Hand-over note after the customer visit

The customer is a consumer brand that sells household goods online and has them made under contract. They want a robot vacuum and mop for flats with hard floors and short rugs. They plan 500,000 a year. Works cost should stay under 75 US dollars, without the dock.

What it has to do:
- Pass under furniture with 110 mm clear, and turn round in a space 420 mm wide. Anything that bends may reach further.
- Weigh no more than 4 kg empty, since people carry it between floors.
- Drive at 0.25 m/s, cross door sills 15 mm high, and never drive off a stair.
- Plan its route in rooms up to 7 m across, also in the dark, and touch furniture gently.
- Clean up to the skirting board.
- Give 4,000 Pa of suction. The rating plate will say 14.4 V and 45 W. One charge must last 40 minutes at that power.
- Hold 250 ml of dust and 150 ml of water. Daily emptying and refilling should take under a minute, without tools.

It must charge on the brand's existing dock, which gives 20 V at up to 1.2 A. The dock's sprung contacts touch the back of the robot 35 and 50 mm above the floor, within 15 mm of the middle. The upper one is positive.

It runs unattended indoors, among dust, hair and splashes. It must pass IEC 60335-2-2, and any light beam must be class 1 under IEC 60825-1.

The maker builds small floor-care appliances. It has no paint shop, and its assembly line has cross-head drivers only.

# The design

**What the brief means in newtons and watts**

I take 4 kg plus water and dust as 42 N. Each drive wheel normally carries up to 21 N. The worst case is a rocking robot with all 42 N on one wheel.

Rolling on a rug at 15% of the weight takes 6.3 N, or 0.11 N m at each 68 mm wheel. Climbing a 15 mm edge puts the load 28 mm from the contact point, so each wheel needs 21 × 0.028 = 0.59 N m for a moment.

14.4 V means four lithium cells in series. At 2.6 Ah they hold 37.4 Wh, which is 50 minutes at 45 W. Cheaper 2.0 Ah cells would give 38 minutes and miss the target.

**Round, with a turret**

A square front would bring the mouth closer to corners. To turn in 420 mm, its corners must stay within 210 mm of the axle's middle. With the corners as far ahead as abreast, the body is 297 mm wide. That is the outside width of the two wheel wells alone. I choose a round body of 350 mm. Its axle lies 9 mm behind the centre, so it turns in 368 mm.

A camera would keep the height near 80 mm, but it can't map in the dark. A turning laser head with 8 m of range can. It brings the height to 94.5 mm, which the brief allows.

Battery and main board go in front, roller and container in the middle, fan and laser at the rear.

**One container for dust and water**

A separate tank in the mop plate is possible, but then the owner handles two units every day. I put both rooms in one box that lifts out under the lid. The dust room is about 283 + 61 ml, less 40 for pump room, grip and draft, so 300 ml. The tank is about 163 + 26 ml less draft, so 180 ml.

The box is smoked polycarbonate, so the levels show. The pump sits in a closed room of the box and feeds four nozzles through welded channels, without hoses. Two spring pins in the chassis bring its current.

**Wheel drives that leave room for the box**

A motor in line with the axle is the simple choice. A 31 mm can inside the tyre's inner face, at 109 mm from the middle, would reach 78 mm. The box ends at 96 mm. So the motor lies across the front of the tyre, on the arm's own pivot, where its leads hardly move. The gears run outboard of the tyre.

Three stages of 12 to 46 teeth give 56:1. At 4,500 rpm the wheel turns at 80 rpm, which is 0.28 m/s. The drive is rated at 0.22 N m, against 0.11 needed. The current limit allows 0.7, against 0.59.

The 53 mm arm swings 30 degrees and lets the wheel drop 26.5 mm. Its spring pulls with an estimated 16 N on a 30 mm lever, so about 9 N at the tyre.

The steel axle runs in a sintered bush 8 mm in bore and 10.8 mm long. The wheel overhangs, so 42 N gives an edge pressure of about 2.5 MPa, at only 0.03 m/s.

**Cost decides the gears and motors**

The cost aim rules out bought gearboxes and brushless drives, except for the fan. Both wheels and the side brush use the same motor pinion, first gear and second gear. One set of moulds makes these for all three trains, and only the last gears differ. Acetal runs against PA6 in every mesh.

The side brush's train gives 37:1 and 327 rpm, at 0.04 N m rated. Its bristle drag is still to be measured.

**Picking up dirt**

The mouth is 160 by 37.5 mm. A motor inside the roller would save width, but a 27.7 mm can doesn't fit a 20 mm core. It lies above the roller, toward the front, and drives one end at 8.3:1, giving 1,356 rpm and 0.06 N m, with 0.25 N m at peak. The floor bends the bristles by 1.6 mm and the blades by 0.4 mm.

The round body leaves the floor along walls to the side brush. It stands 143 mm from the centre and reaches 76 mm, so it sweeps 44 mm beyond the body toward a corner, but only 8 mm beyond its widest point.

Air passes the box and its pleated filter, runs down a duct along the floor, and enters a bought blower of 4,000 Pa and 28 W. The fan therefore sees filtered air only.

**Touching, falling and climbing**

The bumper moves 4 mm and trips two switches through levers. At full speed the robot carries about 0.17 J. Springs of 2 to 4 N take little of that, so a land on the bumper's strip stops against the chassis.

Four cliff sensors look down near the front edge. The middle pair is 26 mm ahead of the trailing caster's contact, which leaves 0.09 s. After reversing it is only 12 mm, until the caster has swung round.

With the caster on a 15 mm sill, the front of the roller's guard is about 18.1 mm above the floor, but its lowest edge only 13.3 mm. The guard therefore starts with a ramp.

**Laser drive**

The head turns on one thin ball bearing. A round belt reduces the motor's 2,400 rpm by 6.6 to about 366 rpm. The drive gives 0.003 N m, with 0.01 at peak. Power crosses by a coil pair.

**Materials and moulds**

At this volume nearly every structural piece is injection moulded. Colour is in the plastic, since there is no paint shop. Chassis, top shell and battery hatch enclose the battery, and the rear cover holds the charge contacts, so all four are PC-ABS of grade V0. Lid and bumper are PC-ABS, the other covers ABS, gear cases glass-filled nylon. Chassis and top shell are mostly 3 mm thick, most other mouldings 1.6 to 2.6 mm. Walls have 1 degree of draft, bosses and ribs 0.6. Flat seals are cut from foam sheet, and the wheel axles are headed from wire.

Motors, blower, bearings, pack, pump, filter, optics and sensors are bought.

**Leads, assembly and service**

Fifteen sockets line the board's edges. The rear leads run in forks beside the wheel covers, then along the front of the box's bay. A silicone shield covers the board.

The chassis takes the caster, bumper levers, drives, duct, fan, rear cover, laser and board, mostly from above. The top shell comes down as a unit, held by seven screws from below. Bumper, pack, roller, side brush and mop follow. All screws are cross-headed.

The owner unlatches the guard to lift out the roller. Its end block pulls off, which frees wound hair. The battery is behind four screws.

**Check against the brief**

The model doesn't have three things that this section leaves open: a laser cap that gives way, a stronger blower, and longer rails for the mop holder. All three hold up its release.

- Height: met, 94.5 mm of 110. Turning: met, 368 mm of 420. Mass: met, 3.6 kg of 4.
- Speed: met, 0.28 m/s against 0.25.
- 15 mm sills: to be tested. Torque suffices, but the tyre's grip and the 21 mm caster roller are the doubts. The chassis clears the floor by only 10 mm, so at a square edge its nose must first slide up on its slope of about 50 degrees. The caster roller alone would then still hang 10 mm below the sill's top, almost its 10.5 mm radius, so a push would hardly lift it. No larger one fits between nose and battery, so two sloped runners under the chassis, beside the caster, lift the robot first. They are as low as the roller's guard, 5 mm above the floor, and as the robot tilts they leave the caster about 5.5 mm to climb. With the mop on, the robot tilts back on the cloth's rear edge, and only springs and traction press the tyres down. At a grip of 0.7 that makes about 16 N on each, and a push of 23 N from both. With the weight an estimated 15 mm ahead of the axle, the nose then bears 6.6 N and at a friction of 0.3 needs 2.3 times that, 15 N. The roller bears 7 N and needs 1.8 times that, 13 N. At a grip of 0.5 the push is only 13 N and the nose needs 22 N, so the grip decides, and the arm springs must be sized for the lowest grip measured. The tyres come last and ask for more. A square edge meets them 28 mm ahead of their axle and 19 mm below it, which takes a grip of 28 / 19, or 1.5. Smooth rubber won't give that, so their lugs must hook over the edge, and be cut deeper than 2.2 mm if they slip. Hard traction can also swing an arm out, and the controller tells that from a lifted robot by the motor's load.
- Stairs: to be tested forwards. Nothing looks down at the rear, so the robot reverses only over floor already covered. Afterwards the controller holds 0.13 m/s until the caster has swung round, so that 12 mm also leaves 0.09 s.
- Mapping: met for 7 m across on the head's 8 m rating. A square room's diagonal, 9.9 m, takes readings from several places.
- Gentle touch: not met at the laser's cap, otherwise to be tested. The cap stands above the bumper, so an edge 80 to 94 mm high can wedge it unnoticed. How the cap can give way and trip a switch of its own has still to be worked out. If the bumper's land proves too hard, it needs a soft pad.
- Skirting: to be tested. The brush serves the right side only, and the robot must keep within 8 mm of the wall there, guided by the laser alone. If it strays, it needs a wall sensor.
- Suction: not met. The blower is rated at 4,000 Pa, so any leak falls short. A test of the leaks has to size a stronger one, which takes more of the 45 W.
- 45 W: to be tested. The motors' ratings add up to 50.9 W without pump and electronics, and a stronger blower adds to that, so the controller trims the fan when all are loaded. Suction may then fall below 4,000 Pa, which is to be tested too. At most 22.1 W are left for the 28 W fan. If that is too little, the other motors must draw less.
- Running time: met on nominal capacity, 50 minutes against 40. Whether an aged pack still gives four fifths of that at 3.1 A has to be tested.
- Dust and water: met, about 300 and 180 ml against 250 and 150.
- Daily care in a minute: to be tested. Lifting the full box by its lid loads the catch's root with an estimated 9 MPa.
- Dock: met, with strips at 35 and 50 mm, 44 mm wide, the upper one positive. Charging puts up to 12 W into the pack, and the dock gives 24 W.
- Standards: to be tested. The charge contacts in the rear cover and the hatch under the battery are the points to watch. Plain ABS would be cheaper there but burns readily, so both are moulded in the chassis's V0 PC-ABS. The laser head is bought as class 1, and its certificate must also cover a stalled head. Dust, hair and splashes are to be tested at the wheel and side brush shafts, which may need seals.
- Cost: not costed. Parts, moulding and assembly must be priced against the 75 dollars. No paint and cross-head screws: met.

One more weak spot is the wet mop holder. It sags in its rails and leaves an estimated 0.5 mm of catch, so longer rails must hold it level.

design.py (build123d, millimetres) builds the pieces and their assembly, and ends with product, the parts list, where each made piece names the folder of its shop programs. Part 1 of 5:

FILE: design.py
"""Round lidar robot vacuum and mop. It faces -y; its own left is +x."""

import math

from build123d import *


# ---------------------------------------------------------------- sizes

WALL, THIN, RIB = 3, 2, 1.6  # large and small mouldings, ribs
DRAFT, FINE, LAND = 1.0, 0.6, 2.8  # draft of walls, and of bosses, ribs and bores; length of a seat without any
BIG_BOSS, BIG_PILOT, BIG_HOLE = 6.4, 2.3, 3.2  # for ST2.9 screws
BOSS, PILOT, HOLE, SINK = 4.6, 1.75, 2.5, 4.7  # for ST2.2 screws

# Body
BODY_R, HEIGHT = 175, 94.5
FLOOR = 10
FLOOR_TOP = FLOOR + WALL
SIDE_R, RIM_R, RIM_TOP = 172.5, 168.3, 79.5
DECK = 74.5
DECK_UNDER = DECK - WALL
DECK_R, SHOULDER = 151, 71.7  # the deck steps down under the bumper's ledge
NOSE_R, NOSE_SEAM = 163, 44  # the wall behind the bumper
REAR_SEAM = 23
GAP_Y, GAP, GAP_SLANT = 2.5, 5.5, 20
SHELL_SCREWS = [(0, 152), *((s * x, y) for s in (1, -1) for x, y in ((105.5, 109.5), (154, 41), (59, -128.5)))]
CHIMNEY_TOP = 54.5

# Lid, rear panel, key
LID_R, LID_EDGE, CROWN, LID_WALL = 156.5, 77.5, 3, 2.6
SEAM_Y, SEAM, FINGER_W = 97, 0.8, 31
HINGE_X, HINGE_Y, HINGE_Z, HINGE_D, HINGE_W = 87, 110, 73.3, 3.5, 22
LID_OPEN, NECK_T, NECK_SWING, STOP_REACH = 90, 4.2, 19.2, 21.8  # the goosenecks and their stop lugs
MAGNETS, MAGNET_D, MAGNET_T, STRIKE_T = [(32, -136), (-32, -136)], 6, 1.5, 0.6  # front catch of the lid
PANEL_SCREWS, PANEL_SEAT = [(s * x, y) for s in (1, -1) for x, y in ((68, 124), (108, 100.5))], 70
KEY_Y, KEY_W, KEY_L, KEY_TOP = -120, 19.6, 36, 79.8
KEY_PITCH, KEY_SEAT, KEY_ROCK = 26, 67, 4.4
KEY_SWITCH_H, MEMBRANE, KEY_GAP = 1.5, 0.8, 0.2  # TL3342 switch, the shield over it
KEY_SCREWS = [(25, KEY_Y), (-25, KEY_Y)]
TRAY, TRAY_FLOOR = (-97.5, 38.5, -57, -30), 68.8  # room for the box's lid, and seat of the cleaning tool
TOOL_AT, TOOL_L, TOOL_W = (-36, -51.5), 80, 9

# Bumper
SKIRT_FOOT, SKIRT_TOP, STRIP_FOOT, STRIP_R = 26, 34.5, 23, 159.5
STEP = SKIRT_FOOT + 0.3  # the chassis overhangs the strip
STEP_TOP = STEP + WALL
BUMP, SWAY = 4, 2  # its travel to the rear, and to either side
STOP_R, STOP_HALF, PEG_SPARE = 158.4, 8, 0.5  # the land that ends its travel, in degrees to either side, and the room then left at the pegs
WINDOW_W, WINDOW_H, WINDOW_Z = 32, 12, 53
STRIP_SCREW_R, STRIP_SCREW_ANGLES = 170.3, (-85, -47, -28, 28, 47, 85)
GUIDE_PEGS, PEG_D = [(158.5, -27), (-158.5, -27), (0, -160.3)], 3.6
LEAF_Y, LEAF_Z, LEAF_T, LEAF_H, LEAF_TIP = -163, 38, 0.4, 7, 48
LEAF_PEG, LEAF_SCREW = 5, 11
LEVER_ANGLE, LEVER_PIVOT, LEVER_TIP, LEVER_Z = 31, (-8, -155.5), (22, -165.9), 44.6
LEVER_SPRING, LEVER_SPRING_D, LEVER_SPRING_WIRE, LEVER_SPRING_L = (-17, -157.5), 3, 0.3, 6  # its seat
SWITCH_L, SWITCH_D, SWITCH_T, SWITCH_HOLES = 12.8, 6.5, 5.8, (-1.15, -7.65)  # subminiature micro switch; holes from its plunger
SWITCH_BACK, PLUNGER, PLUNGER_TRAVEL = 4.3, 1.4, 1.3
BUMP_SWITCH, BUMP_SWITCH_Z = (0.5, -152.3), 43.2
EYE_W, EYE_FOOT, EYE_TOP, EYE_SCREWS = 38, 47.5, 61, [(13, -149.5), (-13, -149.5)]
CLIFF_ANGLES, CLIFF_R, CLIFF_L, CLIFF_W, CLIFF_SEAT, CLIFF_EAR = (-60, -15.5, 15.5, 60), 154.6, 22, 8, 31, 9.5
FRAME_HALF, FRAME_R, FRAME_FOOT, CLIFF_FOOT = 7.6, 165, 17.5, 19.3

# Wheel units. In the arm: x to the rear from the motor's axis, z outboard from the gear case's floor
WHEEL_D, TYRE_W, TRACK, RIM_D, LUGS = 68, 21, 239, 58, 20
AXLE_Z, PIVOT_Y, ARM, DROP = WHEEL_D / 2, -44, 53, 30
WHEEL_Y = PIVOT_Y + ARM
CASE_X, CASE_WALL, CASE_ROOM, CASE_LID = 132.4, 1.6, 9.4, 2.2
BARREL_R, TRUNNION_R = 14.2, 4
WELL = (107, 145.6, -59.5, 45.5)
COVER_SCREWS = [(116, 53.8), (107.5, -67.8)]
COVER_ROOF, HUMP_TOP = 56.5, 71
SPRING_X, SPRING_R, SPRING_LEAN, SPRING_POST, SPRING_D, SPRING_WIRE = 138.5, 31.5, 15, 27, 7, 0.9
GUSSET_L, GUSSET_H, GUSSET_PITCH = 20, 3, 5  # on either side of the spring's post
DROP_SWITCH, DROP_SWITCH_Z = (132.3, -32.7), 60.5
PINION, WHEEL_TEETH, MODULES, SHIFT, BACKLASH = 12, 46, (0.5, 0.7, 0.8), 0.35, 0.08
WHEEL_RATIO = (WHEEL_TEETH / PINION) ** 3
SECOND_GATE_R, RELIEF_W, RELIEF_DEPTH = 3, 2.2, 0.6  # the second gear's gate, and the room for a gate's scar in a case lid
SECOND_ANGLE, PIN_D, PIN_L, PIN_FOOT = 186, 2, 15.8, -4.1  # the gears' pins are ISO 3096 needle rollers, long to +0/-0.27
PIN_SEAT, SHAFT_PRESS, BUSH_D, BUSH_L = PIN_D - 0.02, 0.04, 11, 10
CASE_SCREWS = [(37, 18.4), (13, -13.9), (-9.6, -4.6)]
AXLE_D, KNURL_D, AXLE_HEX, AXLE_TOP = 7.97, 8.05, 6.5, 7.7  # the steel axle: journal, seat of the gear, drive of the hub
HUB_FACE, HUB_SEAT, AXLE_TAP = -BUSH_L - 1, -20.1, 6.5
AXLE_END = HUB_SEAT + 0.2
WHEEL_MOTOR = dict(d=24.4, length=30.8, nose=6.4, shaft=2, reach=6.6, pitch=17, screw=3, rpm=4500)  # size 370

# Roller. In its gear case: x to the rear from the roller's axis, z to the left from the case's floor
ROLLER_Y, ROLLER_Z, CORE_D, ROLLER_HALF, TWIST = -46, 19, 20, 76, 36
CHAMBER_R, CHAMBER_ENDS, ROW_ANGLE = 21, (-91.5, 72), 45
SWEEP, WIPE = 1.6, 0.4  # how far the floor bends the bristles, and the blades
ROW_HALF, ROW_W, ROW_SWING, GROOVE_R = ROLLER_HALF - 3.3, 3.2, 3.8, 13.3  # the foot of each row, and the top of its groove
DRIVE_BEARING, DRIVE_BEARING_Z, IDLER_PIN_L, IDLER_PIN_FOOT = (15, 21, 4), -4.2, 13.8, -3  # 6702: bore, outside, width
DRIVE_X, DRIVE_WALL, DRIVE_ROOM, DRIVE_ANGLE = 82, 1.8, 8.6, 120
ROLLER_STAGES = ((0.6, 12, 60), (1, 12, 20))
ROLLER_RATIO = math.prod(wheel / pinion for _, pinion, wheel in ROLLER_STAGES)
IDLER_GATE_R = 3.5  # the idler's gate, from its axis
DRIVE_SCREWS, DRIVE_SEAT, SPIGOT_D = [(87, -84), (87, -27.5)], 30, 4.5
DRIVE_LID_SCREWS = [(-1, 37), (-31.6, 19.3), (11.6, -7.8)]
ROLLER_MOTOR = dict(d=27.7, length=47, nose=10, shaft=2.3, reach=10, pitch=16, screw=2.5, rpm=11300)  # size 395
THROAT, THROAT_TOP = ((-30, -31.5, 3), (30, -31.5, 3), (37, -17, 3), (-37, -17, 3)), 50.1
GUARD_FOOT, GUARD_WALL, GUARD_NOSE, MOUTH = 5, 1.8, -72.5, (-80, 80, -63, -25.5)
LIP_RIB, LIP_RIB_H = 1.4, 3.4  # the rib that the squeegee straddles
LATCH_X, LATCH_Y, LATCH_ARM, TONGUE_X, TONGUE_Y = 32.5, -4, 23, 88.5, -68
GUARD_LUG_X, GUARD_LUG_Y = 30, THROAT[2][1] + 0.2  # the lugs that take the guard's drag, and their rear face
LATCH_STUDS, STUD_D, STUD_HEAD, LATCH_ROOT = [(-LATCH_ARM - 2.3, -2), (-LATCH_ARM - 6.7, -2)], 2, (3.4, 1), 8.7

# Side brush
BRUSH_AT, BRUSH_ANGLE = (-107, -95), 255
BRUSH_REACH, BRUSH_ARM, ARM_SIDE, ARM_Z, TUFT_D = 76, 24.5, -7.5, 5.4, 2
ARM_KNEE, RAKE = 13, 10  # each arm slopes down from its knee; a free tuft would end 6 below the floor
SHAFT_D, SHAFT_END, SHAFT_FLATS, SIDE_PIN_FEET = 7.85, 7.3, 6, (-1.5, -2.6)
SIDE_Z, SIDE_ROOM, SIDE_TEETH = STEP_TOP + 2.1, 13.8, 30  # its gear case
SIDE_ANGLES, SIDE_SCREWS = (-20, 90, 213), [(-72, -114.5), (-118.5, -72.5)]
SIDE_RATIO = (WHEEL_TEETH / PINION) ** 2 * SIDE_TEETH / PINION
SIDE_MOTOR = dict(d=32, length=19.5, nose=6.2, shaft=2, reach=5.4, pitch=17, screw=2, rpm=12000)  # size 500

# Caster and battery
CASTER_AT, CASTER_R, CASTER_ROOF, CASTER_TOP = (0, -129.5), 21.5, 32, 45
TRAIL, CASTER_D, CASTER_W, CASTER_PIN, CASTER_PIN_L = 7, 21, 18, 3, 24
# Runners on either side of the caster, which lift the robot up a sill before the roller meets it: their sides in x, their outline in y and z
RUNNER_X, RUNNER = (24, 26.5), ((-119.2, FLOOR + 1), (-142.8, FLOOR + 1), (-132, GUARD_FOOT, 2), (-127, GUARD_FOOT, 2))
PACK, PACK_Y, PLUG_ROOM = (135, 20.5, 37), -94, 10  # four 18650 cells, two by two; its plug lies at the right end
BAY_ROOF, HATCH_SEAT = 52.5, 14
HATCH_SCREWS = [(s * x, y) for s in (1, -1) for x, y in ((60, -76), (42, -113))]

# Box
BOX, BOX_STEP_Y = (-96, 96, -36.5, 48.3), -10.3
BOX_FOOT, BOX_STEP, BOX_TOP, BOX_PLAY = 18, 53, 73.5, 0.6
TANK_X, TUNNEL_TOP, FILLER_AT = 37, 24.5, (67, 10)
FILTER = (-82, 14, 28, 58)  # its window, in x and z
WATER_Y, WATER_X, SUCTION_Y = 41.5, (-58, -18, 18, 58), 35
MANIFOLD_SHORT = 0.6  # at each end of its recess, so that the manifold's tab alone locates it
PUMP_X, CONTACT_AT, PUMP_ROOM = 28.5, (28.5, 19), (20, 12.8)  # PUMP_ROOM: the middles of its two walls
DIVIDER, BEAD = 1.6, (0.7, 0.4)  # inner walls at their top; width and height of each weld's energy director
BOX_HINGES, BOX_HINGE_Y, BOX_OPEN, BOX_PIN_L, KNUCKLE = (-66, 4), -40, 166.5, 24, 8.8
CLASP_X, CLASP_ARM, CLASP_T, CLASP_Y, CLASP_FOOT, CLASP_OPEN, LIP = -36, 24, 2.2, 49.6, 68.6, 3.8, 1  # the sprung catch of its lid
CLASP_ROOT, CLASP_HALF = 26, 7  # the length over which its arm is fast to the lid, and half of its hook
GRIP_AT, GRIP_WELL, GRIP_FLOOR = (-8, 2), (36, 16), 64.5  # two finger wells with a web between them
EAR_Y, BRIDGE_X, BRIDGE_L, DETENT = 6, 100.9, 50, 0.7  # its ears snap under two bridges in the deck
FOAM, SQUEEZED, THICK_FOAM = 2, 1.4, 3  # the thin gaskets as cut and as fitted, and the thick ones

# Air way
FAN_AT, FAN_R, FAN_FOOT, FAN_TOP, OUTLET = (-56, 104), 38, 27.4, 48, (-28, -5, 39.5)
DUCT_Y, DUCT_FOOT, DUCT_TOP, HOOD_TOP, DUCT_SEAT = 49.3, FLOOR_TOP + SQUEEZED, 26, 61, 20
DUCT_SCREWS = [(-95, 66), (-2, 95), (-56, 140)]
CLAMP_R, CLAMP_ANGLES, CLAMP_T = 44, (35, 215), 2.4
VOLUTE_AT, VOLUTE_R, NEST_TOP = (FAN_AT[0] - 1.5, FAN_AT[1]), FAN_R - 1.7, 32
REAR_HALF, REAR_END, REAR_TOP, REAR_SCREWS = 122, 117.5, 68, [(s * x, y) for s in (1, -1) for x, y in ((114.5, 117), (36, 158))]
GRILLE_X, GRILLE_Z, GRILLE_PITCH, GRILLE_SLOTS = 44.5, (30, 46), 5, 8
PAD_Y, CONTACT_Z, CONTACT_L, CONTACT_H, CONTACT_T, TAB_L, TAB_W = 173.5, (35, 50), 44, 8, 0.4, 5, 4
SPEAKER_AT, SPEAKER_Y, SPEAKER_D = (72, 42), 141, 28

# Lidar
LIDAR_AT, OVAL = (0, 102), 4.5
OPENING_R, CAP_R, CAP_TOP_R, CAP_FOOT = 44.5, 39.5, 37.6, 86.3
COLLAR_R, COLLAR_TOP, PILLAR_FOOT, CAP_SEAT = 41.4, 78.6, 77, 72.5
PILLAR_PILOT = 5.6  # depth of the screws' holes in the pillars
PILLARS = [(-30, -OVAL), (210, -OVAL), (90, OVAL)]  # direction, and the centre of the cap's arc there
DRUM_R, DRUM_FOOT, DRUM_TOP, BEAM_Z, BEAM_X = 34, 69, 91, 84.5, 19
LIDAR_SEAT, LIDAR_MOTOR_X, TABLE_TOP, BEARING_Z = 58, 54, 71.5, 61.5
LIDAR_POSTS, DUCT_POST = [(41, 70), (41, 134), (-24, 144)], (-31, 70)
BELT_Z, BELT_D, TABLE_PITCH_R, PULLEY_PITCH_R = 64.5, 1.5, 29.5, 4.5
DRUM_SCREW_R, DRUM_SCREW_ANGLES, HEAD_SCREWS = 28, (90, 200, 340), [(9, 2), (-9, 2)]
VANE_R, VANE_TOP, VANES, HEAD_SEAT = 22.1, 66.5, 15, TABLE_TOP + 5
FORK_AT, FORK, FORK_SCREW = (0, -VANE_R), (3.4, 6.4), (6.5, -VANE_R)  # the light barrier that reads the vanes
LIDAR_MOTOR = dict(d=24.4, length=12.3, nose=6.2, shaft=2, reach=9, pitch=13, screw=1.6)  # size 300

# Mop
CLOTH, PILE = 3, 4  # the cloth as the floor squeezes it, and as it is cut
MOP_R, RAIL_X, RAIL_Y, MOP_CATCH_Y, MOP_SENSOR_AT = 166, 122, (62, 92), 160, (88, 62)
MOP_TONGUE, MOP_BARB = 26, 1.9  # the tongue's free length, and how far its barb reaches into the chassis
TAPES, TAPE, TAPE_T = [(s * 59, y) for s in (1, -1) for y in (24, 128)], (32, 16), 0.8

# Main board
BOARD_Z, BOARD_T = 59.5, 1.6
BOARD_TOP = BOARD_Z + BOARD_T
BOARD = (-70, 112, -143, -61, -82)  # right, left, front and rear edge, and the step for the roller's motor
BOARD_STEP_X = 24
BOARD_SCREWS, BOARD_REST = [(-48, -94), (48, -94), (14, -137), (-14, -137)], (100, -95)
# Mouth of each side-entry socket, and the way in which it faces
SOCKETS = {"battery": (BOARD[0], -110, 180), "side brush": (BOARD[0], -96.5, 180), "right wheel": (BOARD[0], -81.5, 180), "right drop": (BOARD[0], -67, 180),
           "fan": (-54, BOARD[3], 90), "lidar": (-38.5, BOARD[3], 90), "speaker": (-26, BOARD[3], 90),
           "dock": (-15.5, BOARD[3], 90), "water": (-1.5, BOARD[3], 90), "roller": (12, BOARD[3], 90),
           "left wheel": (92, BOARD[4], 90), "left drop": (106.5, BOARD[4], 90), "infrared": (40.3, BOARD[2], 270),
           "left front": (26.5, BOARD[2], 270), "right front": (-26.5, BOARD[2], 270)}
SHIELD_TOP = 71
# The harness runs in forks: beside each wheel cover, and along the bay's front
CHANNEL_X, CHANNEL_Y, CHANNEL_FORKS, CHANNEL_SEAT, CHANNEL_TOP, PUMP_LEAD_X = 102.4, -43.5, (-27, -2, 18, 38), 56, 68.5, 45


# ---------------------------------------------------------------- sketches and features

def tan(degrees):
    return math.tan(math.radians(degrees))


def away(centre, distance, degrees):
    return (centre[0] + distance * math.cos(math.radians(degrees)), centre[1] + distance * math.sin(math.radians(degrees)))


def bearing(a, b):
    return math.degrees(math.atan2(b[1] - a[1], b[0] - a[0]))


def round_front(radius, degrees):
    """The point at that angle from straight ahead."""
    return away((0, 0), radius, degrees - 90)


def turned_point(point, degrees, side=1):
    x, y = away((0, 0), math.hypot(*point), bearing((0, 0), point) + degrees)
    return (side * x, y)


def outline(*corners):
    """A sketch through corners (x, y) or (x, y, radius)."""
    points, runs = [Vector(c[0], c[1]) for c in corners], []
    for k, (here, corner) in enumerate(zip(points, corners)):
        radius = corner[2] if len(corner) > 2 else 0
        if not radius:
            runs.append([here])
            continue
        back, on = (points[k - 1] - here).normalized(), (points[(k + 1) % len(points)] - here).normalized()
        half = math.radians(back.get_angle(on)) / 2
        leg, middle = radius / math.tan(half), (back + on).normalized() * (radius / math.sin(half) - radius)
        runs.append([here + back * leg, here + middle, here + on * leg])
    edges = []
    for run, following in zip(runs, runs[1:] + runs[:1]):
        if len(run) == 3:
            edges.append(Edge.make_three_point_arc(*run))
        if (following[0] - run[-1]).length > 1e-6:
            edges.append(Edge.make_line(run[-1], following[0]))
    return Face(Wire(edges))


def rect(x0, x1, y0, y1, r=0, grow=0):
    (x0, x1), (y0, y1) = sorted((x0, x1)), sorted((y0, y1))
    r = r and max(r + grow, 0.3)
    return outline((x0 - grow, y0 - grow, r), (x1 + grow, y0 - grow, r), (x1 + grow, y1 + grow, r), (x0 - grow, y1 + grow, r))


def around(at, width, height, r=0):
    return rect(at[0] - width / 2, at[0] + width / 2, at[1] - height / 2, at[1] + height / 2, r)


def disc(at, d):
    return Face(Wire.make_circle(d / 2, Plane((at[0], at[1], 0))))


def discs(places, d):
    return [disc(at, d) for at in places]


def hull(*circles, grow=0):
    """The outline of a band drawn anticlockwise round circles (x, y, radius)."""
    circles = [(x, y, r + grow) for x, y, r in circles]
    pairs = list(zip(circles, circles[1:] + circles[:1]))
    leaves = [bearing(a, b) - math.degrees(math.acos((a[2] - b[2]) / math.dist(a[:2], b[:2]))) for a, b in pairs]
    edges = []
    for k, (a, b) in enumerate(pairs):
        sweep = (leaves[k] - leaves[k - 1]) % 360
        edges.append(Edge.make_three_point_arc(*(away(a, a[2], leaves[k - 1] + sweep * f) for f in (0, 0.5, 1))))
        edges.append(Edge.make_line(away(a, a[2], leaves[k]), away(b, b[2], leaves[k])))
    return Face(Wire(edges))


def slot(a, b, width):
    return hull((*a, width / 2), (*b, width / 2))


def sector(r0, r1, a0, a1, at=(0, 0)):
    arcs = [Edge.make_three_point_arc(*(away(at, r, a) for a in (a0, (a0 + a1) / 2, a1))) for r in (r0, r1)]
    return Face(Wire([*arcs, *(Edge.make_line(away(at, r0, a), away(at, r1, a)) for a in (a0, a1))]))


def grown(sketch, by):
    return Face(sketch.outer_wire().offset_2d(by))


def flatted(d, across):
    """A shaft's section with two flats."""
    return (disc((0, 0), d) & around((0, 0), 2 * d, across)).face()


def prism(sketch, z0, z1, draft=DRAFT, plane=Plane.XY):
    """The sketch at z0, drawn to z1 and narrowing on its way by the draft."""
    solid = Solid.extrude(sketch.moved(Location((0, 0, z0))), (0, 0, z1 - z0))
    if draft:
        sides = [f for f in solid.faces() if abs(f.normal_at().Z) < 0.5]
        solid = solid.draft(sides, Plane((0, 0, z0), z_dir=(0, 0, z1 - z0)), draft)
    return solid.moved(plane.location)


def turned(profile, at=(0, 0), plane=Plane.XY):
    """A profile of corners (radius, z), revolved about an upright axis."""
    section = profile if isinstance(profile, Face) else outline(*profile)
    solid = Solid.revolve(section.moved(Plane.YZ.location), 360, Axis.Z)
    return solid.moved(plane.location * Location((at[0], at[1], 0)))


def pad(sketches, z0, z1, draft=DRAFT, plane=Plane.XY, mode=Mode.ADD):
    """Extrudes sketches from z0 to z1, with draft."""
    sketches = sketches if isinstance(sketches, list) else [sketches]
    add([prism(s, z0, z1, draft, plane) for s in sketches], mode=mode)


def pocket(sketches, z0, z1, draft=DRAFT, plane=Plane.XY):
    pad(sketches, z0, z1, draft, plane, Mode.SUBTRACT)


def spin(profile, at=(0, 0), plane=Plane.XY, mode=Mode.ADD):
    add(turned(profile, at, plane), mode=mode)


def bore(profile, at=(0, 0), plane=Plane.XY):
    spin(profile, at, plane, Mode.SUBTRACT)


def posts(places, d, foot, top, plane=Plane.XY):
    """Bosses that are d across at their free end."""
    pad(discs(places, d), top, foot, -FINE, plane)


def pilots(places, d, mouth, end, plane=Plane.XY):
    """Cored holes for thread-forming screws, with a lead-in and draft."""
    way, r = math.copysign(1, end - mouth), d / 2 + 0.04
    profile = [(0, mouth - way * 0.01), (r + 0.3, mouth - way * 0.01), (r, mouth + way * 0.3), (r - abs(end - mouth) * tan(FINE), end), (0, end)]
    add([turned(profile, at, plane) for at in places], mode=Mode.SUBTRACT)


def seats(places, d, mouth, end):
    """Bores for pins and bushes: a lead-in, draft, and a straight land at the far end."""
    way, r = math.copysign(1, end - mouth), d / 2
    drafted = max(abs(end - mouth) - LAND, 0)
    wide = r + drafted * tan(FINE)
    taper = [(wide, mouth + way * 0.3), (r, mouth + way * drafted)] if drafted > 1 else [(r, mouth + way * 0.3)]
    add([turned([(0, mouth - way * 0.01), (wide + 0.3, mouth - way * 0.01), *taper, (r, end), (0, end)], at) for at in places], mode=Mode.SUBTRACT)


def holes(places, d, z0, z1, plane=Plane.XY):
    pocket(discs(places, d), z0, z1, 0, plane)


def collars(places, d, face):
    """Under two lugs: cones that find the tops of their posts. The second is long toward the first."""
    first, second = places
    ends = [away(second, 0.3, bearing(first, second) + a) for a in (0, 180)]
    pad([disc(first, d + 3), slot(*ends, d + 3)], face + 0.5, face - 1.5, 0)
    pocket([disc(first, d + 0.1), slot(*ends, d + 0.1)], face, face - 1.51, -16)


def gate_relief(at, r, face):
    """A groove in a lid's thrust face, in which the scar of a gear's gate runs free; on the axis, a dimple."""
    inner, outer = max(r - RELIEF_W / 2, 0), r + RELIEF_W / 2
    bore(rect(inner, outer, face, face + RELIEF_DEPTH), at)


def wire_fork(at, turn, foot, seat, top, wide=5.6):
    """A rib with a notch that takes the wires."""
    place = Pos(*at) * Rot(0, 0, turn)
    pad(place * around((0, 0), wide, RIB), top, foot, -FINE)
    pocket(place * around((0, 0), 3.5, 4), top + 0.01, seat, FINE)


def nest(at, width, depth):
    """A low kerb on the chassis' floor that grips a small unit."""
    pad(around(at, width + 3.2, depth + 3.2, 1.6), FLOOR_TOP - 1, FLOOR_TOP + 1.7, 0)
    pocket(around(at, width - 0.04, depth - 0.04), FLOOR_TOP, FLOOR_TOP + 1.3, 0)
    pocket(around(at, width - 0.04, depth - 0.04), FLOOR_TOP + 1.3, FLOOR_TOP + 1.71, -40)


def volute_fence(a0, a1, foot):
    """A curved wall of the blower's nest, with a lead-in."""
    r = VOLUTE_R + 0.3
    ring = turned([(r - 0.1, foot), (r + 2, foot), (r + RIB, NEST_TOP), (r + 0.8, NEST_TOP), (r + 0.1, NEST_TOP - 1.5)], VOLUTE_AT)
    add(ring & prism(sector(r - 3, r + 5, a0, a1, VOLUTE_AT), foot, NEST_TOP + 1))


def weld_bead(path, face, way):
    """An energy director along a closed path."""
    (wide, high), lean = BEAD, 32
    add(prism(grown(path, wide / 2), face, face + way * high, lean) - prism(grown(path, -wide / 2), face, face + way * high, -lean))


def hexagon(across):
    return outline(*(away((0, 0), across / math.sqrt(3), a) for a in range(0, 360, 60)))


ALONG_X = Plane.YZ  # sketches in (y, z), drawn along x
ALONG_Y = Plane((0, 0, 0), x_dir=(-1, 0, 0), z_dir=(0, 1, 0))  # sketches in (-x, z), drawn along y
FORWARD = Plane.XZ  # sketches in (x, z), drawn along -y


def gear_sketch(module, teeth, shift):
    """Involute spur teeth of 20 degrees; one tooth points along x."""
    pitch, angle = module * teeth / 2, math.radians(20)
    base, tip, root = pitch * math.cos(angle), pitch + module * (1 + shift), pitch - module * (1.25 - shift)
    involute = lambda r: math.tan(a := math.acos(min(base / r, 1))) - a
    thickness = module * (math.pi / 2 + 2 * shift * math.tan(angle)) - BACKLASH
    half = lambda r: math.degrees(thickness / (2 * pitch) + involute(pitch) - involute(r))
    radii, edges = (root, pitch + module * shift * 0.5, tip), []
    for k in range(teeth):
        middle, step = 360 * k / teeth, 360 / teeth
        rise, fall = ([away((0, 0), r, middle + way * half(r)) for r in radii] for way in (-1, 1))
        edges += [Edge.make_three_point_arc(*rise), Edge.make_line(rise[-1], fall[-1]), Edge.make_three_point_arc(*fall[::-1]),
                  Edge.make_line(fall[0], away((0, 0), root, middle + step - half(root)))]
    return Face(Wire(edges))


def meshed(turn, at, teeth, other_at, other_teeth):
    """How far the other gear is turned when it meshes with one that is turned so far."""
    line = bearing(at, other_at)
    return line + 180 + 180 / other_teeth - (turn - line) * teeth / other_teeth


def centres(module, teeth=WHEEL_TEETH, pinion=PINION):
    return module * (pinion + teeth) / 2


# ---------------------------------------------------------------- places that follow from the sizes

def side_r(z):
    """Radius of the rear wall."""
    return SIDE_R + (RIM_R - SIDE_R) * (z - REAR_SEAM) / (LID_EDGE - REAR_SEAM)


def lid_z(r):
    return LID_EDGE + CROWN * (1 - (r / LID_R) ** 2)


def oval(r):
    return hull((LIDAR_AT[0], LIDAR_AT[1] - OVAL, r), (LIDAR_AT[0], LIDAR_AT[1] + OVAL, r))


def key_sketch(grow=0, longer=0):
    reach = (KEY_L - KEY_W) / 2 + longer
    return slot((0, KEY_Y - reach), (0, KEY_Y + reach), KEY_W + 2 * grow)


def cliff_place(angle):
    return Rot(0, 0, angle) * Pos(0, -CLIFF_R)


def switch_holes(at, way=1, back=1):
    """Screw and peg of a micro switch whose plunger leaves its face at that point."""
    return [(at[0] + way * x, at[1] - back * SWITCH_BACK) for x in SWITCH_HOLES[::-1]]


BOTH = (1, -1)
STRIP_SCREWS = [round_front(STRIP_SCREW_R, a) for a in STRIP_SCREW_ANGLES]
CLIFF_SCREWS = [round_front(CLIFF_R - CLIFF_EAR, a) for a in CLIFF_ANGLES]
LEVER_POSTS = [turned_point(LEVER_PIVOT, LEVER_ANGLE, s) for s in BOTH]
BUMP_SCREWS, BUMP_PEGS = ([turned_point(p, LEVER_ANGLE, s) for s in BOTH] for p in switch_holes(BUMP_SWITCH, -1, -1))
DROP_SCREW, DROP_PEG = switch_holes(DROP_SWITCH, 1, -1)
CLAMP_SCREWS = [away(FAN_AT, CLAMP_R, a) for a in CLAMP_ANGLES]
PILLAR_SCREWS = [away((LIDAR_AT[0], LIDAR_AT[1] + y), CAP_R - 1.4, a) for a, y in PILLARS]
DRUM_SCREWS = [away((0, 0), DRUM_SCREW_R, a) for a in DRUM_SCREW_ANGLES]
WATER_PORTS = [(x, WATER_Y) for x in WATER_X]
PUMP_PORTS = [(PUMP_X, WATER_Y), (PUMP_X, SUCTION_Y)]

AXLE = (ARM, 0)
SECOND = away(AXLE, centres(MODULES[2]), SECOND_ANGLE)
REACH, NEAR, FAR = math.hypot(*SECOND), centres(MODULES[0]), centres(MODULES[1])
FIRST = away((0, 0), NEAR, bearing((0, 0), SECOND) + math.degrees(math.acos((NEAR ** 2 + REACH ** 2 - FAR ** 2) / (2 * NEAR * REACH))))
SPRING_PIN = away((0, 0), SPRING_R, 90 + SPRING_LEAN)
SPRING_Z = AXLE_Z + SPRING_PIN[1]
SPRING_FROM, SPRING_TO = PIVOT_Y + SPRING_PIN[0] + 1.75, SPRING_POST - 2

IDLER = away((0, 0), centres(ROLLER_STAGES[1][0], ROLLER_STAGES[1][2]), DRIVE_ANGLE)
ROLLER_MOTOR_AT = away(IDLER, centres(ROLLER_STAGES[0][0], ROLLER_STAGES[0][2]), DRIVE_ANGLE)

SIDE_SECOND = away(BRUSH_AT, centres(MODULES[2], SIDE_TEETH), SIDE_ANGLES[0])
SIDE_FIRST = away(SIDE_SECOND, centres(MODULES[1]), SIDE_ANGLES[1])
SIDE_MOTOR_AT = away(SIDE_FIRST, centres(MODULES[0]), SIDE_ANGLES[2])
SIDE_TOP = SIDE_Z + SIDE_ROOM
SIDE_SEAT = SIDE_TOP - THIN


def motor_screws(motor, at, across):
    return [away(at, motor["pitch"] / 2, across + a) for a in (90, 270)]


WHEEL_MOTOR_TURN = bearing((0, 0), FIRST)
WHEEL_MOTOR_SCREWS = motor_screws(WHEEL_MOTOR, (0, 0), WHEEL_MOTOR_TURN)
ROLLER_MOTOR_SCREWS = motor_screws(ROLLER_MOTOR, ROLLER_MOTOR_AT, DRIVE_ANGLE)
SIDE_MOTOR_SCREWS = motor_screws(SIDE_MOTOR, SIDE_MOTOR_AT, SIDE_ANGLES[2])
LIDAR_MOTOR_SCREWS = motor_screws(LIDAR_MOTOR, (LIDAR_MOTOR_X, 0), 0)


# ---------------------------------------------------------------- body

def behind_gap(shift, z0, z1, draft):
    """All that lies behind the slanted gaps at the bumper's ends."""
    y = lambda x: GAP_Y + shift + (x - LID_R) * tan(GAP_SLANT)
    return prism(outline((-200, y(200)), (-135, y(135)), (135, y(135)), (200, y(200)), (200, 200), (-200, 200)), z0, z1, draft)


def well_sketch(side, grow=0):
    x0, x1, y0, y1 = WELL
    return outline((side * (x0 - grow), y0 - grow, 1 + grow), (side * (x1 + grow), y0 - grow, 3 + grow),
                   (side * (x1 + grow), y1 + grow, 16 + grow), (side * (x0 - grow), y1 + grow, 1 + grow))


def arch(r, foot=FLOOR - 1):
    """Section of the roller's chamber."""
    left, right, flare = (ROLLER_Y - r, ROLLER_Z), (ROLLER_Y + r, ROLLER_Z), (ROLLER_Z - foot) * tan(2 * DRAFT)
    feet = [(right[0] + flare, foot), (left[0] - flare, foot)]
    return Face(Wire([Edge.make_three_point_arc(left, (ROLLER_Y, ROLLER_Z + r), right), *Wire.make_polygon([right, *feet, left], close=False).edges()]))


def chamber(grow, x0, x1):
    return (prism(arch(CHAMBER_R + grow), x0 - 1, x1 + 1, 0, ALONG_X) & prism(rect(x0, x1, -80, -10), FLOOR - 1, 50, FINE)).solid()


def hatch_sketch(grow=0):
    right, left = -72 - grow, 72 + PLUG_ROOM + grow
    plate = outline((right, -71 + grow, 2), (right, -106 - grow, 6), (-52, -119 - grow, 6), (52, -119 - grow, 6),
                    (left, -107 - grow * 0.7, 6), (left, -81 + grow * 0.4, 3), (72 + grow * 0.4, -71 + grow, 3))
    return (plate - disc(CASTER_AT, 2 * (CASTER_R + 1.8 - grow))).face() if grow <= 0 else plate


def pack_sketch(grow):
    return rect(-PACK[0] / 2, PACK[0] / 2 + PLUG_ROOM, PACK_Y - PACK[1] / 2, PACK_Y + PACK[1] / 2, 2, grow)


def chassis_rooms():
    """What the lower half of the mould forms above the floor: roller chamber, throat, battery bay."""
    return [chamber(0, CHAMBER_ENDS[0], DRIVE_X + 0.4), prism(outline(*THROAT), THROAT_TOP, FLOOR - 1, -FINE), prism(pack_sketch(0.8), FLOOR, BAY_ROOF, FINE)]

def make_chassis():
    """The tub that carries every unit."""
    with BuildPart() as chassis:
        # Tub: stepped in under the bumper at the front, full width at the rear
        pad(disc((0, 0), 2 * BODY_R), FLOOR - 1, NOSE_SEAM, 0)
        bore([(0, FLOOR_TOP), (144.8, FLOOR_TOP), (151.7, 21), (152, STEP_TOP), (NOSE_R - WALL - 0.2, STEP_TOP),
              (NOSE_R - WALL + 0.1, NOSE_SEAM + 1), (0, NOSE_SEAM + 1)])
        rear_room = turned([(0, FLOOR_TOP), (164, FLOOR_TOP), (SIDE_R - WALL - 0.2, 18), (SIDE_R - WALL, REAR_SEAM + 1), (0, REAR_SEAM + 1)])
        add(rear_room & behind_gap(WALL, REAR_SEAM + 2, FLOOR, DRAFT), mode=Mode.SUBTRACT)
        add(behind_gap(-0.6, NOSE_SEAM + 1, REAR_SEAM, FINE), mode=Mode.SUBTRACT)
        # Wheel wells, screw chimneys, seats of the cliff sensors, dish of the side brush
        pad([well_sketch(s, WALL) for s in BOTH], AXLE_Z, FLOOR + 1, -FINE)
        posts(SHELL_SCREWS, 13.4, FLOOR + 1, CHIMNEY_TOP + 1)
        pad([cliff_place(a) * rect(-CLIFF_L / 2 - 1.8, CLIFF_L / 2 + 1.8, -6.5, CLIFF_W / 2 + 1.8, 1.5) for a in CLIFF_ANGLES], CLIFF_SEAT, FLOOR + 1, -FINE)
        spin([(0, FLOOR + 1), (33, FLOOR + 1), (33 - 0.1, FLOOR_TOP - 0.5), (14.5, 15 + WALL), (0, 15 + WALL)], BRUSH_AT)
        posts([CASTER_AT], 2 * (CASTER_R + WALL) - 0.5, FLOOR + 1, CASTER_ROOF + WALL)
        posts(CLIFF_SCREWS, BOSS, FLOOR + 1, CLIFF_SEAT)
        posts(EYE_SCREWS, BOSS, FLOOR + 1, EYE_FOOT)
        posts(BUMP_SCREWS, BOSS, FLOOR + 1, BUMP_SWITCH_Z)
        posts(BUMP_PEGS, 3.8, FLOOR + 1, BUMP_SWITCH_Z)
        posts(REAR_SCREWS, BOSS, FLOOR + 1, REAR_SEAM)
        # Webs that tie each boss to the wall beside it
        outward = lambda p, radius: away((0, 0), radius, bearing((0, 0), p))
        webs = [*((p, outward(p, CLIFF_R - 5), CLIFF_SEAT - 0.4) for p in CLIFF_SCREWS),
                *((p, outward(p, 152), STEP_TOP - 0.4) for p in BUMP_SCREWS + BUMP_PEGS),
                *((p, outward(p, NOSE_R - 2), NOSE_SEAM - 0.4) for p in LEVER_POSTS), (SIDE_SCREWS[1], CLIFF_SCREWS[0], CLIFF_SEAT - 0.8)]
        for s in BOTH:
            webs += [*(((s * x, y), (s * x, wall), AXLE_Z - 2) for (x, y), wall in zip(COVER_SCREWS, (WELL[3] + 2, WELL[2] - 2))),
                     ((s * 149, 38.5), (s * 146, 37), AXLE_Z - 0.4), ((s * 137, -61.5), (s * 136, -65), CLIFF_SEAT - 0.4),
                     ((s * 13, -107), (s * 13, -109.5), CASTER_ROOF + 2)]
        add([prism(slot(a, b, 3.4), top, FLOOR + 1.5, -FINE) for a, b, top in webs])
        pad([rect(s * (WELL[1] + 1), s * 153, -40, GAP_Y) for s in BOTH], STEP_TOP, FLOOR + 1, -FINE)
        front = turned([(0, FLOOR), (146, FLOOR, 8), (154.2, 20, 3), (154.5, STEP), (NOSE_R - 0.3, STEP),
                        (NOSE_R, NOSE_SEAM), (NOSE_R + 6, NOSE_SEAM + 30), (0, NOSE_SEAM + 30)])
        rear = turned([(0, FLOOR), (165, FLOOR, 6), (SIDE_R - 0.2, 17, 4), (SIDE_R, REAR_SEAM), (SIDE_R, 70), (0, 70)])
        bulges = [prism(well_sketch(s, WALL + 0.3), STEP + 0.5, 14, FINE) for s in BOTH]
        add(front.fuse(rear & behind_gap(-0.8, 72, FLOOR - 1, FINE), *bulges), mode=Mode.INTERSECT)
        pocket([rect(s * (WELL[1] + WALL - 0.2), s * 158, -45, -1.2) for s in BOTH], FLOOR - 1, STEP, FINE)
        # Roller chamber with its throat, battery bay under a flush hatch, caster socket
        add(chamber(WALL - 0.5, CHAMBER_ENDS[0] - WALL, CHAMBER_ENDS[1]) - prism(around((0, 0), 300, 300), 0, FLOOR + 1, 0))
        pad(grown(outline(*THROAT), WALL - 0.3), THROAT_TOP, FLOOR + 1, -FINE)
        pad(hatch_sketch(WALL), FLOOR + 1, HATCH_SEAT + WALL)
        pad(pack_sketch(0.8 + WALL), FLOOR + 1, BAY_ROOF + WALL, FINE)
        posts([CASTER_AT], 9, CASTER_ROOF, CASTER_TOP)
        # Bosses
        cover_screws = [(s * x, y) for s in BOTH for x, y in COVER_SCREWS]
        large = [(cover_screws, AXLE_Z, 10), (DRIVE_SCREWS, DRIVE_SEAT, 10), (SIDE_SCREWS, SIDE_SEAT, 11),
                 (DUCT_SCREWS, DUCT_SEAT, 8.4), (CLAMP_SCREWS, FAN_TOP, 10)]
        for places, top, _ in large:
            posts(places, BIG_BOSS - 0.6, FLOOR + 2, top)
        pad(discs(DRIVE_SCREWS, SPIGOT_D), DRIVE_SEAT, DRIVE_SEAT + 1, 12)
        posts(LIDAR_POSTS, BOSS, FLOOR + 2, LIDAR_SEAT)
        posts(BOARD_SCREWS[:2], BOSS, BAY_ROOF + 1, BOARD_Z)
        posts([BOARD_REST], 3.4, FLOOR + 2, BOARD_Z)
        posts(BOARD_SCREWS[2:], BOSS, CASTER_ROOF + 1, BOARD_Z)
        posts(HATCH_SCREWS, BOSS, HATCH_SEAT + 1, HATCH_SEAT + 8)
        posts(LEVER_POSTS, 6, STEP + 1, LEVER_Z - 0.1)
        pad(discs(LEVER_POSTS, BOSS), LEVER_Z - 1, LEVER_Z + 3.2, 0)
        pad(discs(BUMP_PEGS, 2.1), BUMP_SWITCH_Z - 1, BUMP_SWITCH_Z + 2.8, 0)
        # Sill of the front window, seats of the bumper's leaves and of the levers' springs
        pad(sector(NOSE_R - WALL + 0.2, NOSE_R - 0.1, 270 - 6.7, 270 + 6.7), NOSE_SEAM - 1, EYE_FOOT)
        pad(rect(-15, 15, LEAF_Y - 0.06, -160.5), NOSE_SEAM - 0.5, STEP + 0.5, FINE)
        pad([rect(s * LEAF_SCREW - 2.2, s * LEAF_SCREW + 2.2, -161.5, -155.2, 1) for s in BOTH], STEP + 1, LEAF_Z + 2.6, FINE)
        pad(discs([(s * LEAF_PEG, LEAF_Z) for s in BOTH], 2), 162, -LEAF_Y + 1, 0, FORWARD)
        pilots([(s * LEAF_SCREW, LEAF_Z) for s in BOTH], PILOT, -LEAF_Y + 0.1, 156.3, FORWARD)
        for s in BOTH:
            x, y = s * LEVER_SPRING[0], LEVER_SPRING[1]
            pad(Rot(0, 0, s * LEVER_ANGLE) * rect(x - 2.9, x + 2.9, y - 2.7, y + 1.2), NOSE_SEAM - 0.2, STEP + 1, -FINE)
            pad(Rot(0, 0, s * LEVER_ANGLE) * rect(x - 2.7, x + 2.7, y - 1, y + 1.1), NOSE_SEAM - 1, LEVER_Z + 3, FINE)
            pocket(Rot(0, 0, s * LEVER_ANGLE) * rect(x - 1.6, x + 1.6, y, y + 2), LEVER_Z + 4, LEVER_Z - 0.05, 0)
        # Ribs on the rear floor, and an inner wall at each rear quarter
        along = [(41, 56, 150), (73, 56, 142), (105.5, 60, 105), (-105.5, 60, 105), (0, 104, 147)]
        across = [(70, 24, 118), (109.5, -14, 101), (134, -10, 90)]
        pad([*(rect(x - RIB / 2, x + RIB / 2, y0, y1) for x, y0, y1 in along), *(rect(x0, x1, y - RIB / 2, y + RIB / 2) for y, x0, x1 in across)],
            FLOOR_TOP + 9, FLOOR + 2, -FINE)
        pad([sector(157, 157 + THIN, 90 + s * 50, 90 + s * 71) for s in BOTH], CHIMNEY_TOP, FLOOR + 2, -FINE)
        # Nests of the blower, the pump's spring pins and the mop's sensor; a trough and forks for the leads
        volute_fence(50, 72, FLOOR + 2)
        volute_fence(140, 170, FLOOR + 2)
        nest(CONTACT_AT, 14, 8)
        nest(MOP_SENSOR_AT, 10, 8)
        pocket(around((CONTACT_AT[0] + 8, CONTACT_AT[1]), 4, 2.8), FLOOR_TOP + 2, FLOOR_TOP, 0)
        pad([rect(PUMP_LEAD_X + s * 1.4, PUMP_LEAD_X + s * 2.8, -12, 13) for s in BOTH], FLOOR_TOP - 1, FLOOR_TOP + 1.7, 0)
        for place, turn, seat, top in (((PUMP_LEAD_X, -36), 0, 43.4, 47.5), ((66, CHANNEL_Y), 90, CHANNEL_SEAT, CHANNEL_TOP),
                                       ((30, CHANNEL_Y), 90, CHANNEL_SEAT - 6, CHANNEL_TOP - 6), ((-70, CHANNEL_Y), 90, CHANNEL_SEAT, CHANNEL_TOP - 6)):
            wire_fork(place, turn, ROLLER_Z + 14, seat, top)
        # Underneath: runners beside the caster, pegs that guide the bumper, rails of the mop holder
        runner = prism(outline(*RUNNER), -30, 30, 0, ALONG_X)
        add([runner & prism(rect(s * RUNNER_X[0], s * RUNNER_X[1], -145, -117), FLOOR + 2, GUARD_FOOT - 1, FINE) for s in BOTH])
        pad(discs(GUIDE_PEGS, PEG_D), STEP + 1, STRIP_FOOT + 0.2, 0)
        pad([rect(s * (RAIL_X + 5), s * (RAIL_X + 7.5), *RAIL_Y) for s in BOTH], FLOOR + 1, 5.3)
        pad([rect(s * RAIL_X, s * (RAIL_X + 6), RAIL_Y[0] + 1, RAIL_Y[1] - 1) for s in BOTH], 7.2, 5.3, 0)
        pocket([rect(s * (RAIL_X - 0.5), s * (RAIL_X + 5.15), RAIL_Y[0] - 0.5, RAIL_Y[1] + 0.5) for s in BOTH], FLOOR_TOP + 1, 7.2, FINE)
        # Rooms, with a stop for the battery and one for the roller's end block
        add(chassis_rooms(), mode=Mode.SUBTRACT)
        pocket(hatch_sketch(), FLOOR - 0.5, HATCH_SEAT)
        pocket(rect(-PACK[0] / 2 - 6, -PACK[0] / 2 + 6, PACK_Y - 8, PACK_Y), BAY_ROOF + 4, 40)
        pad(rect(-PACK[0] / 2 + PLUG_ROOM - 2.6, -PACK[0] / 2 + PLUG_ROOM - 0.4, PACK_Y - 12, PACK_Y - 5), BAY_ROOF + 1, 30, FINE)
        pad(rect(-ROLLER_HALF - 1.3, -ROLLER_HALF + 0.1, ROLLER_Y - 14, ROLLER_Y + 14), ROLLER_Z + CHAMBER_R + 1, ROLLER_Z + 14.5, FINE)
        pocket(disc(CASTER_AT, 2 * CASTER_R), FLOOR - 1, CASTER_ROOF, FINE)
        seats([CASTER_AT], 4.15, CASTER_ROOF, CASTER_TOP)
        bore([(0, FLOOR - 1), (33, FLOOR - 1), (14, 15), (6.4, 15), (6.4, 19), (0, 19)], BRUSH_AT)
        pocket([well_sketch(s, 0.2) for s in BOTH], AXLE_Z + 1, FLOOR_TOP, FINE)
        pocket([(well_sketch(s, -0.2) - rect(s * 100, s * 130.3, -70, -41)).face() for s in BOTH], 20, FLOOR - 1, FINE)
        for s in BOTH:
            holes([(PIVOT_Y, AXLE_Z)], 2 * BARREL_R + 0.3, s * (WELL[0] - 4), s * (WELL[0] + 1), ALONG_X)
            holes([(PIVOT_Y, AXLE_Z)], 2 * TRUNNION_R + 0.3, s * (WELL[1] - 1), s * (WELL[1] + 3.5), ALONG_X)
        pocket([cliff_place(a) * around((0, 0), CLIFF_L + 0.8, CLIFF_W + 0.8, 1) for a in CLIFF_ANGLES], CLIFF_SEAT + 0.01, FLOOR - 1, FINE)
        pocket(discs(SHELL_SCREWS, 9.5), FLOOR - 1, CHIMNEY_TOP - WALL, FINE)
        for place in SHELL_SCREWS:
            bore([(0, CHIMNEY_TOP), (3.55, CHIMNEY_TOP), (3.6, CHIMNEY_TOP + 0.3), (4.6, CHIMNEY_TOP + 1.3), (0, CHIMNEY_TOP + 1.3)], place)
        holes(SHELL_SCREWS, BIG_HOLE, CHIMNEY_TOP - 4, CHIMNEY_TOP + 1)
        # Openings in the floor: roller drive, latches and tongues of the guard, water ports, the mop's catch
        pocket([rect(DRIVE_X - 1, 95, ROLLER_Y - 16.5, ROLLER_Y + 14.8),
                *(rect(s * LATCH_X - 3.5, s * LATCH_X + 3.5, LATCH_Y - 3.6, LATCH_Y + 0.2) for s in BOTH), rect(-7, 7, MOP_CATCH_Y - 1.5, MOP_CATCH_Y + 2.2),
                *(rect(s * TONGUE_X - 3.3, s * TONGUE_X + 3.3, TONGUE_Y, TONGUE_Y + 6) for s in BOTH), *discs(WATER_PORTS, 6.5)],
               FLOOR_TOP + 0.01, FLOOR - 1, 0)
        pocket(rect(-TONGUE_X - 8, -TONGUE_X + 3.8, TONGUE_Y - 4, ROLLER_Y - 15), 40, FLOOR_TOP)
        pocket(rect(CHAMBER_ENDS[1], CHAMBER_ENDS[1] + 5, ROLLER_Y - CHAMBER_R - 2.7, ROLLER_Y - 15), 20, FLOOR_TOP, 0)
        # Pilot holes
        for places, top, depth in large:
            pilots(places, BIG_PILOT, top + (places is DRIVE_SCREWS), top - depth)
        small = [(CLIFF_SCREWS, CLIFF_SEAT, 6), (BUMP_SCREWS, BUMP_SWITCH_Z, 8.5), (REAR_SCREWS, REAR_SEAM, 6),
                 (LIDAR_POSTS, LIDAR_SEAT, 8.5), (BOARD_SCREWS[:2], BOARD_Z, 5.8),
                 (BOARD_SCREWS[2:], BOARD_Z, 6), (EYE_SCREWS, EYE_FOOT, 6), (LEVER_POSTS, LEVER_Z + 3.2, 10), (HATCH_SCREWS, HATCH_SEAT, -6.5)]
        for places, top, depth in small:
            pilots(places, PILOT, top, top - depth)
    return chassis.part


def rim_outside():
    """The raised rim, from the side wall inward to the ledge."""
    return [(RIM_R, LID_EDGE, 3), (RIM_R - 1.6, RIM_TOP, 1), (164.2, RIM_TOP, 0.8), (162, DECK, 0.8)]


def rim_inside(under=DECK_UNDER):
    return [(RIM_R - 2.2, 75.8), (RIM_R - 3.3, 75.8), (163.6, under), (0, under)]


def bay(grow, floor, step):
    """The stepped bay that takes the box."""
    upper = prism(rect(*BOX, 6, BOX_PLAY + grow), DECK, floor)
    return (upper - prism(rect(-120, 120, -60, BOX_STEP_Y - BOX_PLAY - grow), step, floor - 1, -DRAFT)).solid()


def shell_room():
    front = turned([(0, REAR_SEAM - 1), (NOSE_R - WALL + 0.6, REAR_SEAM - 1), (NOSE_R - WALL - 0.8, SHOULDER - WALL),
                    (DECK_R - WALL, SHOULDER - WALL), (DECK_R - WALL - 0.2, DECK_UNDER), (0, DECK_UNDER)])
    rear = turned([(0, REAR_SEAM - 1), (side_r(REAR_SEAM - 1) - WALL, REAR_SEAM - 1), *rim_inside()])
    return (front + (rear & behind_gap(WALL, REAR_SEAM - 2, RIM_TOP, FINE))).solid()


def pillar_sketches(r0, r1, half):
    return [sector(r0, r1, a - half, a + half, (LIDAR_AT[0], LIDAR_AT[1] + y)) for a, y in PILLARS]


def make_top_shell():
    with BuildPart() as shell:
        # Rear wall with its rim; the front wall lies behind the bumper
        spin([(0, REAR_SEAM), (SIDE_R, REAR_SEAM), *rim_outside(), (0, DECK)])
        add(behind_gap(0, REAR_SEAM - 1, RIM_TOP + 1, FINE), mode=Mode.INTERSECT)
        spin([(0, NOSE_SEAM + 0.2), (NOSE_R, NOSE_SEAM + 0.2), (NOSE_R - 0.9, SHOULDER, 1), (DECK_R + 0.2, SHOULDER), (DECK_R, DECK), (0, DECK)])
        # Collar round the lidar
        pad(oval(COLLAR_R), DECK - 1, PILLAR_FOOT - 0.4, 2)
        pad(oval(COLLAR_R - 0.15), PILLAR_FOOT - 0.4, COLLAR_TOP, 66)
        add(shell_room(), mode=Mode.SUBTRACT)
        pocket(oval(COLLAR_R - 2.6), DECK_UNDER - 1, DECK, 2)
        pocket(oval(COLLAR_R - 2.8), DECK, COLLAR_TOP - WALL, 60)
        pad(discs(PILLAR_SCREWS, 5.6), DECK + 2, CAP_SEAT, 0)
        holes(PILLAR_SCREWS, SINK, DECK_UNDER - 1, CAP_SEAT)
        pocket(pillar_sketches(CAP_R - 4.6, CAP_R + 1.5, 4.9), COLLAR_TOP + 1, PILLAR_FOOT, 0)
        pocket(disc(LIDAR_AT, 2 * DRUM_R + 4.8), DECK_UNDER - 1, COLLAR_TOP + 1)
        holes(PILLAR_SCREWS, HOLE, DECK_UNDER, COLLAR_TOP)
        # Bay of the box, open to the throat, the water ports and the air duct
        add(bay(WALL - 0.2, BOX_FOOT - WALL, BOX_STEP - 3))
        pad(rect(*TRAY, 3, WALL), DECK - 1, TRAY_FLOOR - 2.4)
        add(bay(0, BOX_FOOT, BOX_STEP - 0.5), mode=Mode.SUBTRACT)
        pocket(rect(*TRAY, 3), DECK + 0.1, TRAY_FLOOR)
        pad(around((TOOL_AT[0], TOOL_AT[1] + TOOL_W / 2 + 1), 30, 1.4), TRAY_FLOOR - 1, TRAY_FLOOR + 2.5)
        pocket(grown(outline(*THROAT), 3.3), BOX_STEP, BOX_STEP - 4, 0)
        holes(WATER_PORTS, 5.6, BOX_FOOT - 4, BOX_FOOT + 1)
        pocket(around(CONTACT_AT, 11.8, 7.8), BOX_FOOT - WALL - 0.01, BOX_FOOT + 0.01, 11)
        pocket(rect(FILTER[0] - 7.5, FILTER[1] + 7.5, WATER_Y + 4.6, DUCT_Y + 6), BOX_FOOT - 4, HOOD_TOP + 3.3, FINE)
        # Ribs that keep the box on its gasket, bridges that its ears snap under, room for its catch, seats of the magnets
        pad([rect(s * 70 - 1, s * 70 + 1, BOX_STEP_Y - 1.6, BOX_STEP_Y - 0.15) for s in BOTH], BOX_STEP - 0.5, BOX_FOOT - 1, -DRAFT)
        span = (EAR_Y - BRIDGE_L / 2, EAR_Y + BRIDGE_L / 2)
        pocket([rect(s * x, s * (x + 1.5), *span) for s in BOTH for x in (BRIDGE_X - 1.5, BRIDGE_X + THIN)], DECK + 1, DECK_UNDER - 0.01, 0)
        pocket([rect(s * BOX[1], s * (BRIDGE_X - 0.5), EAR_Y - 2.5, EAR_Y + 2.5) for s in BOTH], DECK + 1, DECK_UNDER - 4, FINE)
        for start, reach in ((CLASP_ARM + CLASP_ROOT + 1, 3.3), (18, 4.9)):
            pocket(rect(CLASP_X - start, CLASP_X + 18, BOX[3] - 1, CLASP_Y + reach), HOOD_TOP + 2, DECK + 1, FINE)
        holes(MAGNETS, MAGNET_D + 0.2, DECK - MAGNET_T, DECK + 1)
        # Bosses for the chassis and the key, cups for the rear panel, saddles for the lid
        posts(SHELL_SCREWS, BIG_BOSS + 0.4, DECK - 1, CHIMNEY_TOP + 0.3)
        pad(discs(SHELL_SCREWS, BIG_BOSS + 0.4), CHIMNEY_TOP + 0.3, CHIMNEY_TOP, 45)
        pilots(SHELL_SCREWS, BIG_PILOT, CHIMNEY_TOP, DECK_UNDER - 0.5)
        posts(KEY_SCREWS, BOSS, DECK - 1, KEY_SEAT)
        pilots(KEY_SCREWS, PILOT, KEY_SEAT, DECK - 1.5)
        pocket(key_sketch(0.6, 0.4), DECK + 1, DECK_UNDER - 1, 0)
        posts(PANEL_SCREWS, 9, DECK - 1, PANEL_SEAT - THIN)
        pocket(discs(PANEL_SCREWS, BOSS + 0.5), DECK + 0.1, PANEL_SEAT, FINE)
        holes(PANEL_SCREWS, HOLE, PANEL_SEAT - 3, PANEL_SEAT + 1)
        pad([around((s * HINGE_X, HINGE_Y), HINGE_W + 11, 8, 2) for s in BOTH], DECK - 1, DECK_UNDER - 1.8)
        pocket([rect(s * HINGE_X - HINGE_W / 2 - 0.4, s * HINGE_X + HINGE_W / 2 + 0.4, HINGE_Y - NECK_SWING - 0.05, HINGE_Y + 5.6) for s in BOTH],
               DECK + 1, DECK_UNDER - 3, FINE)
        for s in BOTH:
            pocket(hull((HINGE_Y, HINGE_Z, HINGE_D / 2 + 0.12), (HINGE_Y, HINGE_Z + 3, HINGE_D / 2 + 0.3)),
                   s * HINGE_X - HINGE_W / 2 - 3.5, s * HINGE_X + HINGE_W / 2 + 3.5, 0, ALONG_X)
        # Notches for the rear cover, the front window and the bumper's levers
        pocket(rect(-REAR_HALF - 0.6, REAR_HALF + 0.6, 112.5, 180).cut(disc((0, 0), 2 * NOSE_R + 3)).face(), REAR_SEAM - 1, REAR_TOP + 0.2, FINE)
        pocket(around((0, -NOSE_R), EYE_W + 1.2, 12), NOSE_SEAM - 1, EYE_TOP + 0.3)
        pocket([sector(157, 166, 270 + s * (LEVER_ANGLE + 2), 270 + s * (LEVER_ANGLE + 10)) for s in BOTH], NOSE_SEAM - 1, LEVER_Z + 3.8)
    return shell.part


def bumper_room():
    return turned([(0, SKIRT_FOOT - 1), (BODY_R - 2.3, SKIRT_FOOT - 1), (BODY_R - 2.5, SKIRT_TOP - 2.6),
                   (SIDE_R - 2.3, SKIRT_TOP + 0.2), *rim_inside(SHOULDER + 0.3)])


def make_bumper():
    with BuildPart() as bumper:
        spin([(LID_R + 0.3, SKIRT_FOOT), (BODY_R, SKIRT_FOOT), (BODY_R - 0.2, SKIRT_TOP - 1.2, 1.5),
              (SIDE_R, SKIRT_TOP + 1, 2), *rim_outside(), (LID_R + 0.3, DECK)])
        add(bumper_room(), mode=Mode.SUBTRACT)
        add(behind_gap(-GAP - 0.5, RIM_TOP + 1, SKIRT_FOOT - 1, FINE), mode=Mode.SUBTRACT)
        # Screw bosses that run out in the leaning wall
        ribs = [prism(Rot(0, 0, a) * hull((0, -STRIP_SCREW_R, BOSS / 2), (0, -STRIP_SCREW_R - 3, BOSS / 2)), SKIRT_FOOT, 66, -FINE) for a in STRIP_SCREW_ANGLES]
        within = turned([(0, SKIRT_FOOT - 1), (BODY_R - 1, SKIRT_FOOT - 1), (BODY_R - 1.2, SKIRT_TOP - 2),
                         (SIDE_R - 1, SKIRT_TOP + 0.5), (RIM_R - 1, 75), (0, 75)])
        add([rib & within for rib in ribs])
        pilots(STRIP_SCREWS, PILOT, SKIRT_FOOT, SKIRT_FOOT + 10)
        # Finger notch under the lid's edge, and the window with its chamfer
        pocket(around((0, -LID_R), FINGER_W, 8), DECK + 1, DECK_UNDER - 1, 0)
        add(window_cutters(), mode=Mode.SUBTRACT)
    return bumper.part


def window_cutters():
    reach, face = (WINDOW_W - WINDOW_H) / 2, 170.8
    opening = lambda grow: slot((-reach, WINDOW_Z), (reach, WINDOW_Z), WINDOW_H + 2 * grow)
    return [prism(opening(0.1), face + 3, face - 8, DRAFT, FORWARD), prism(opening(4.6), face + 3, face - 1.9, 45, FORWARD)]
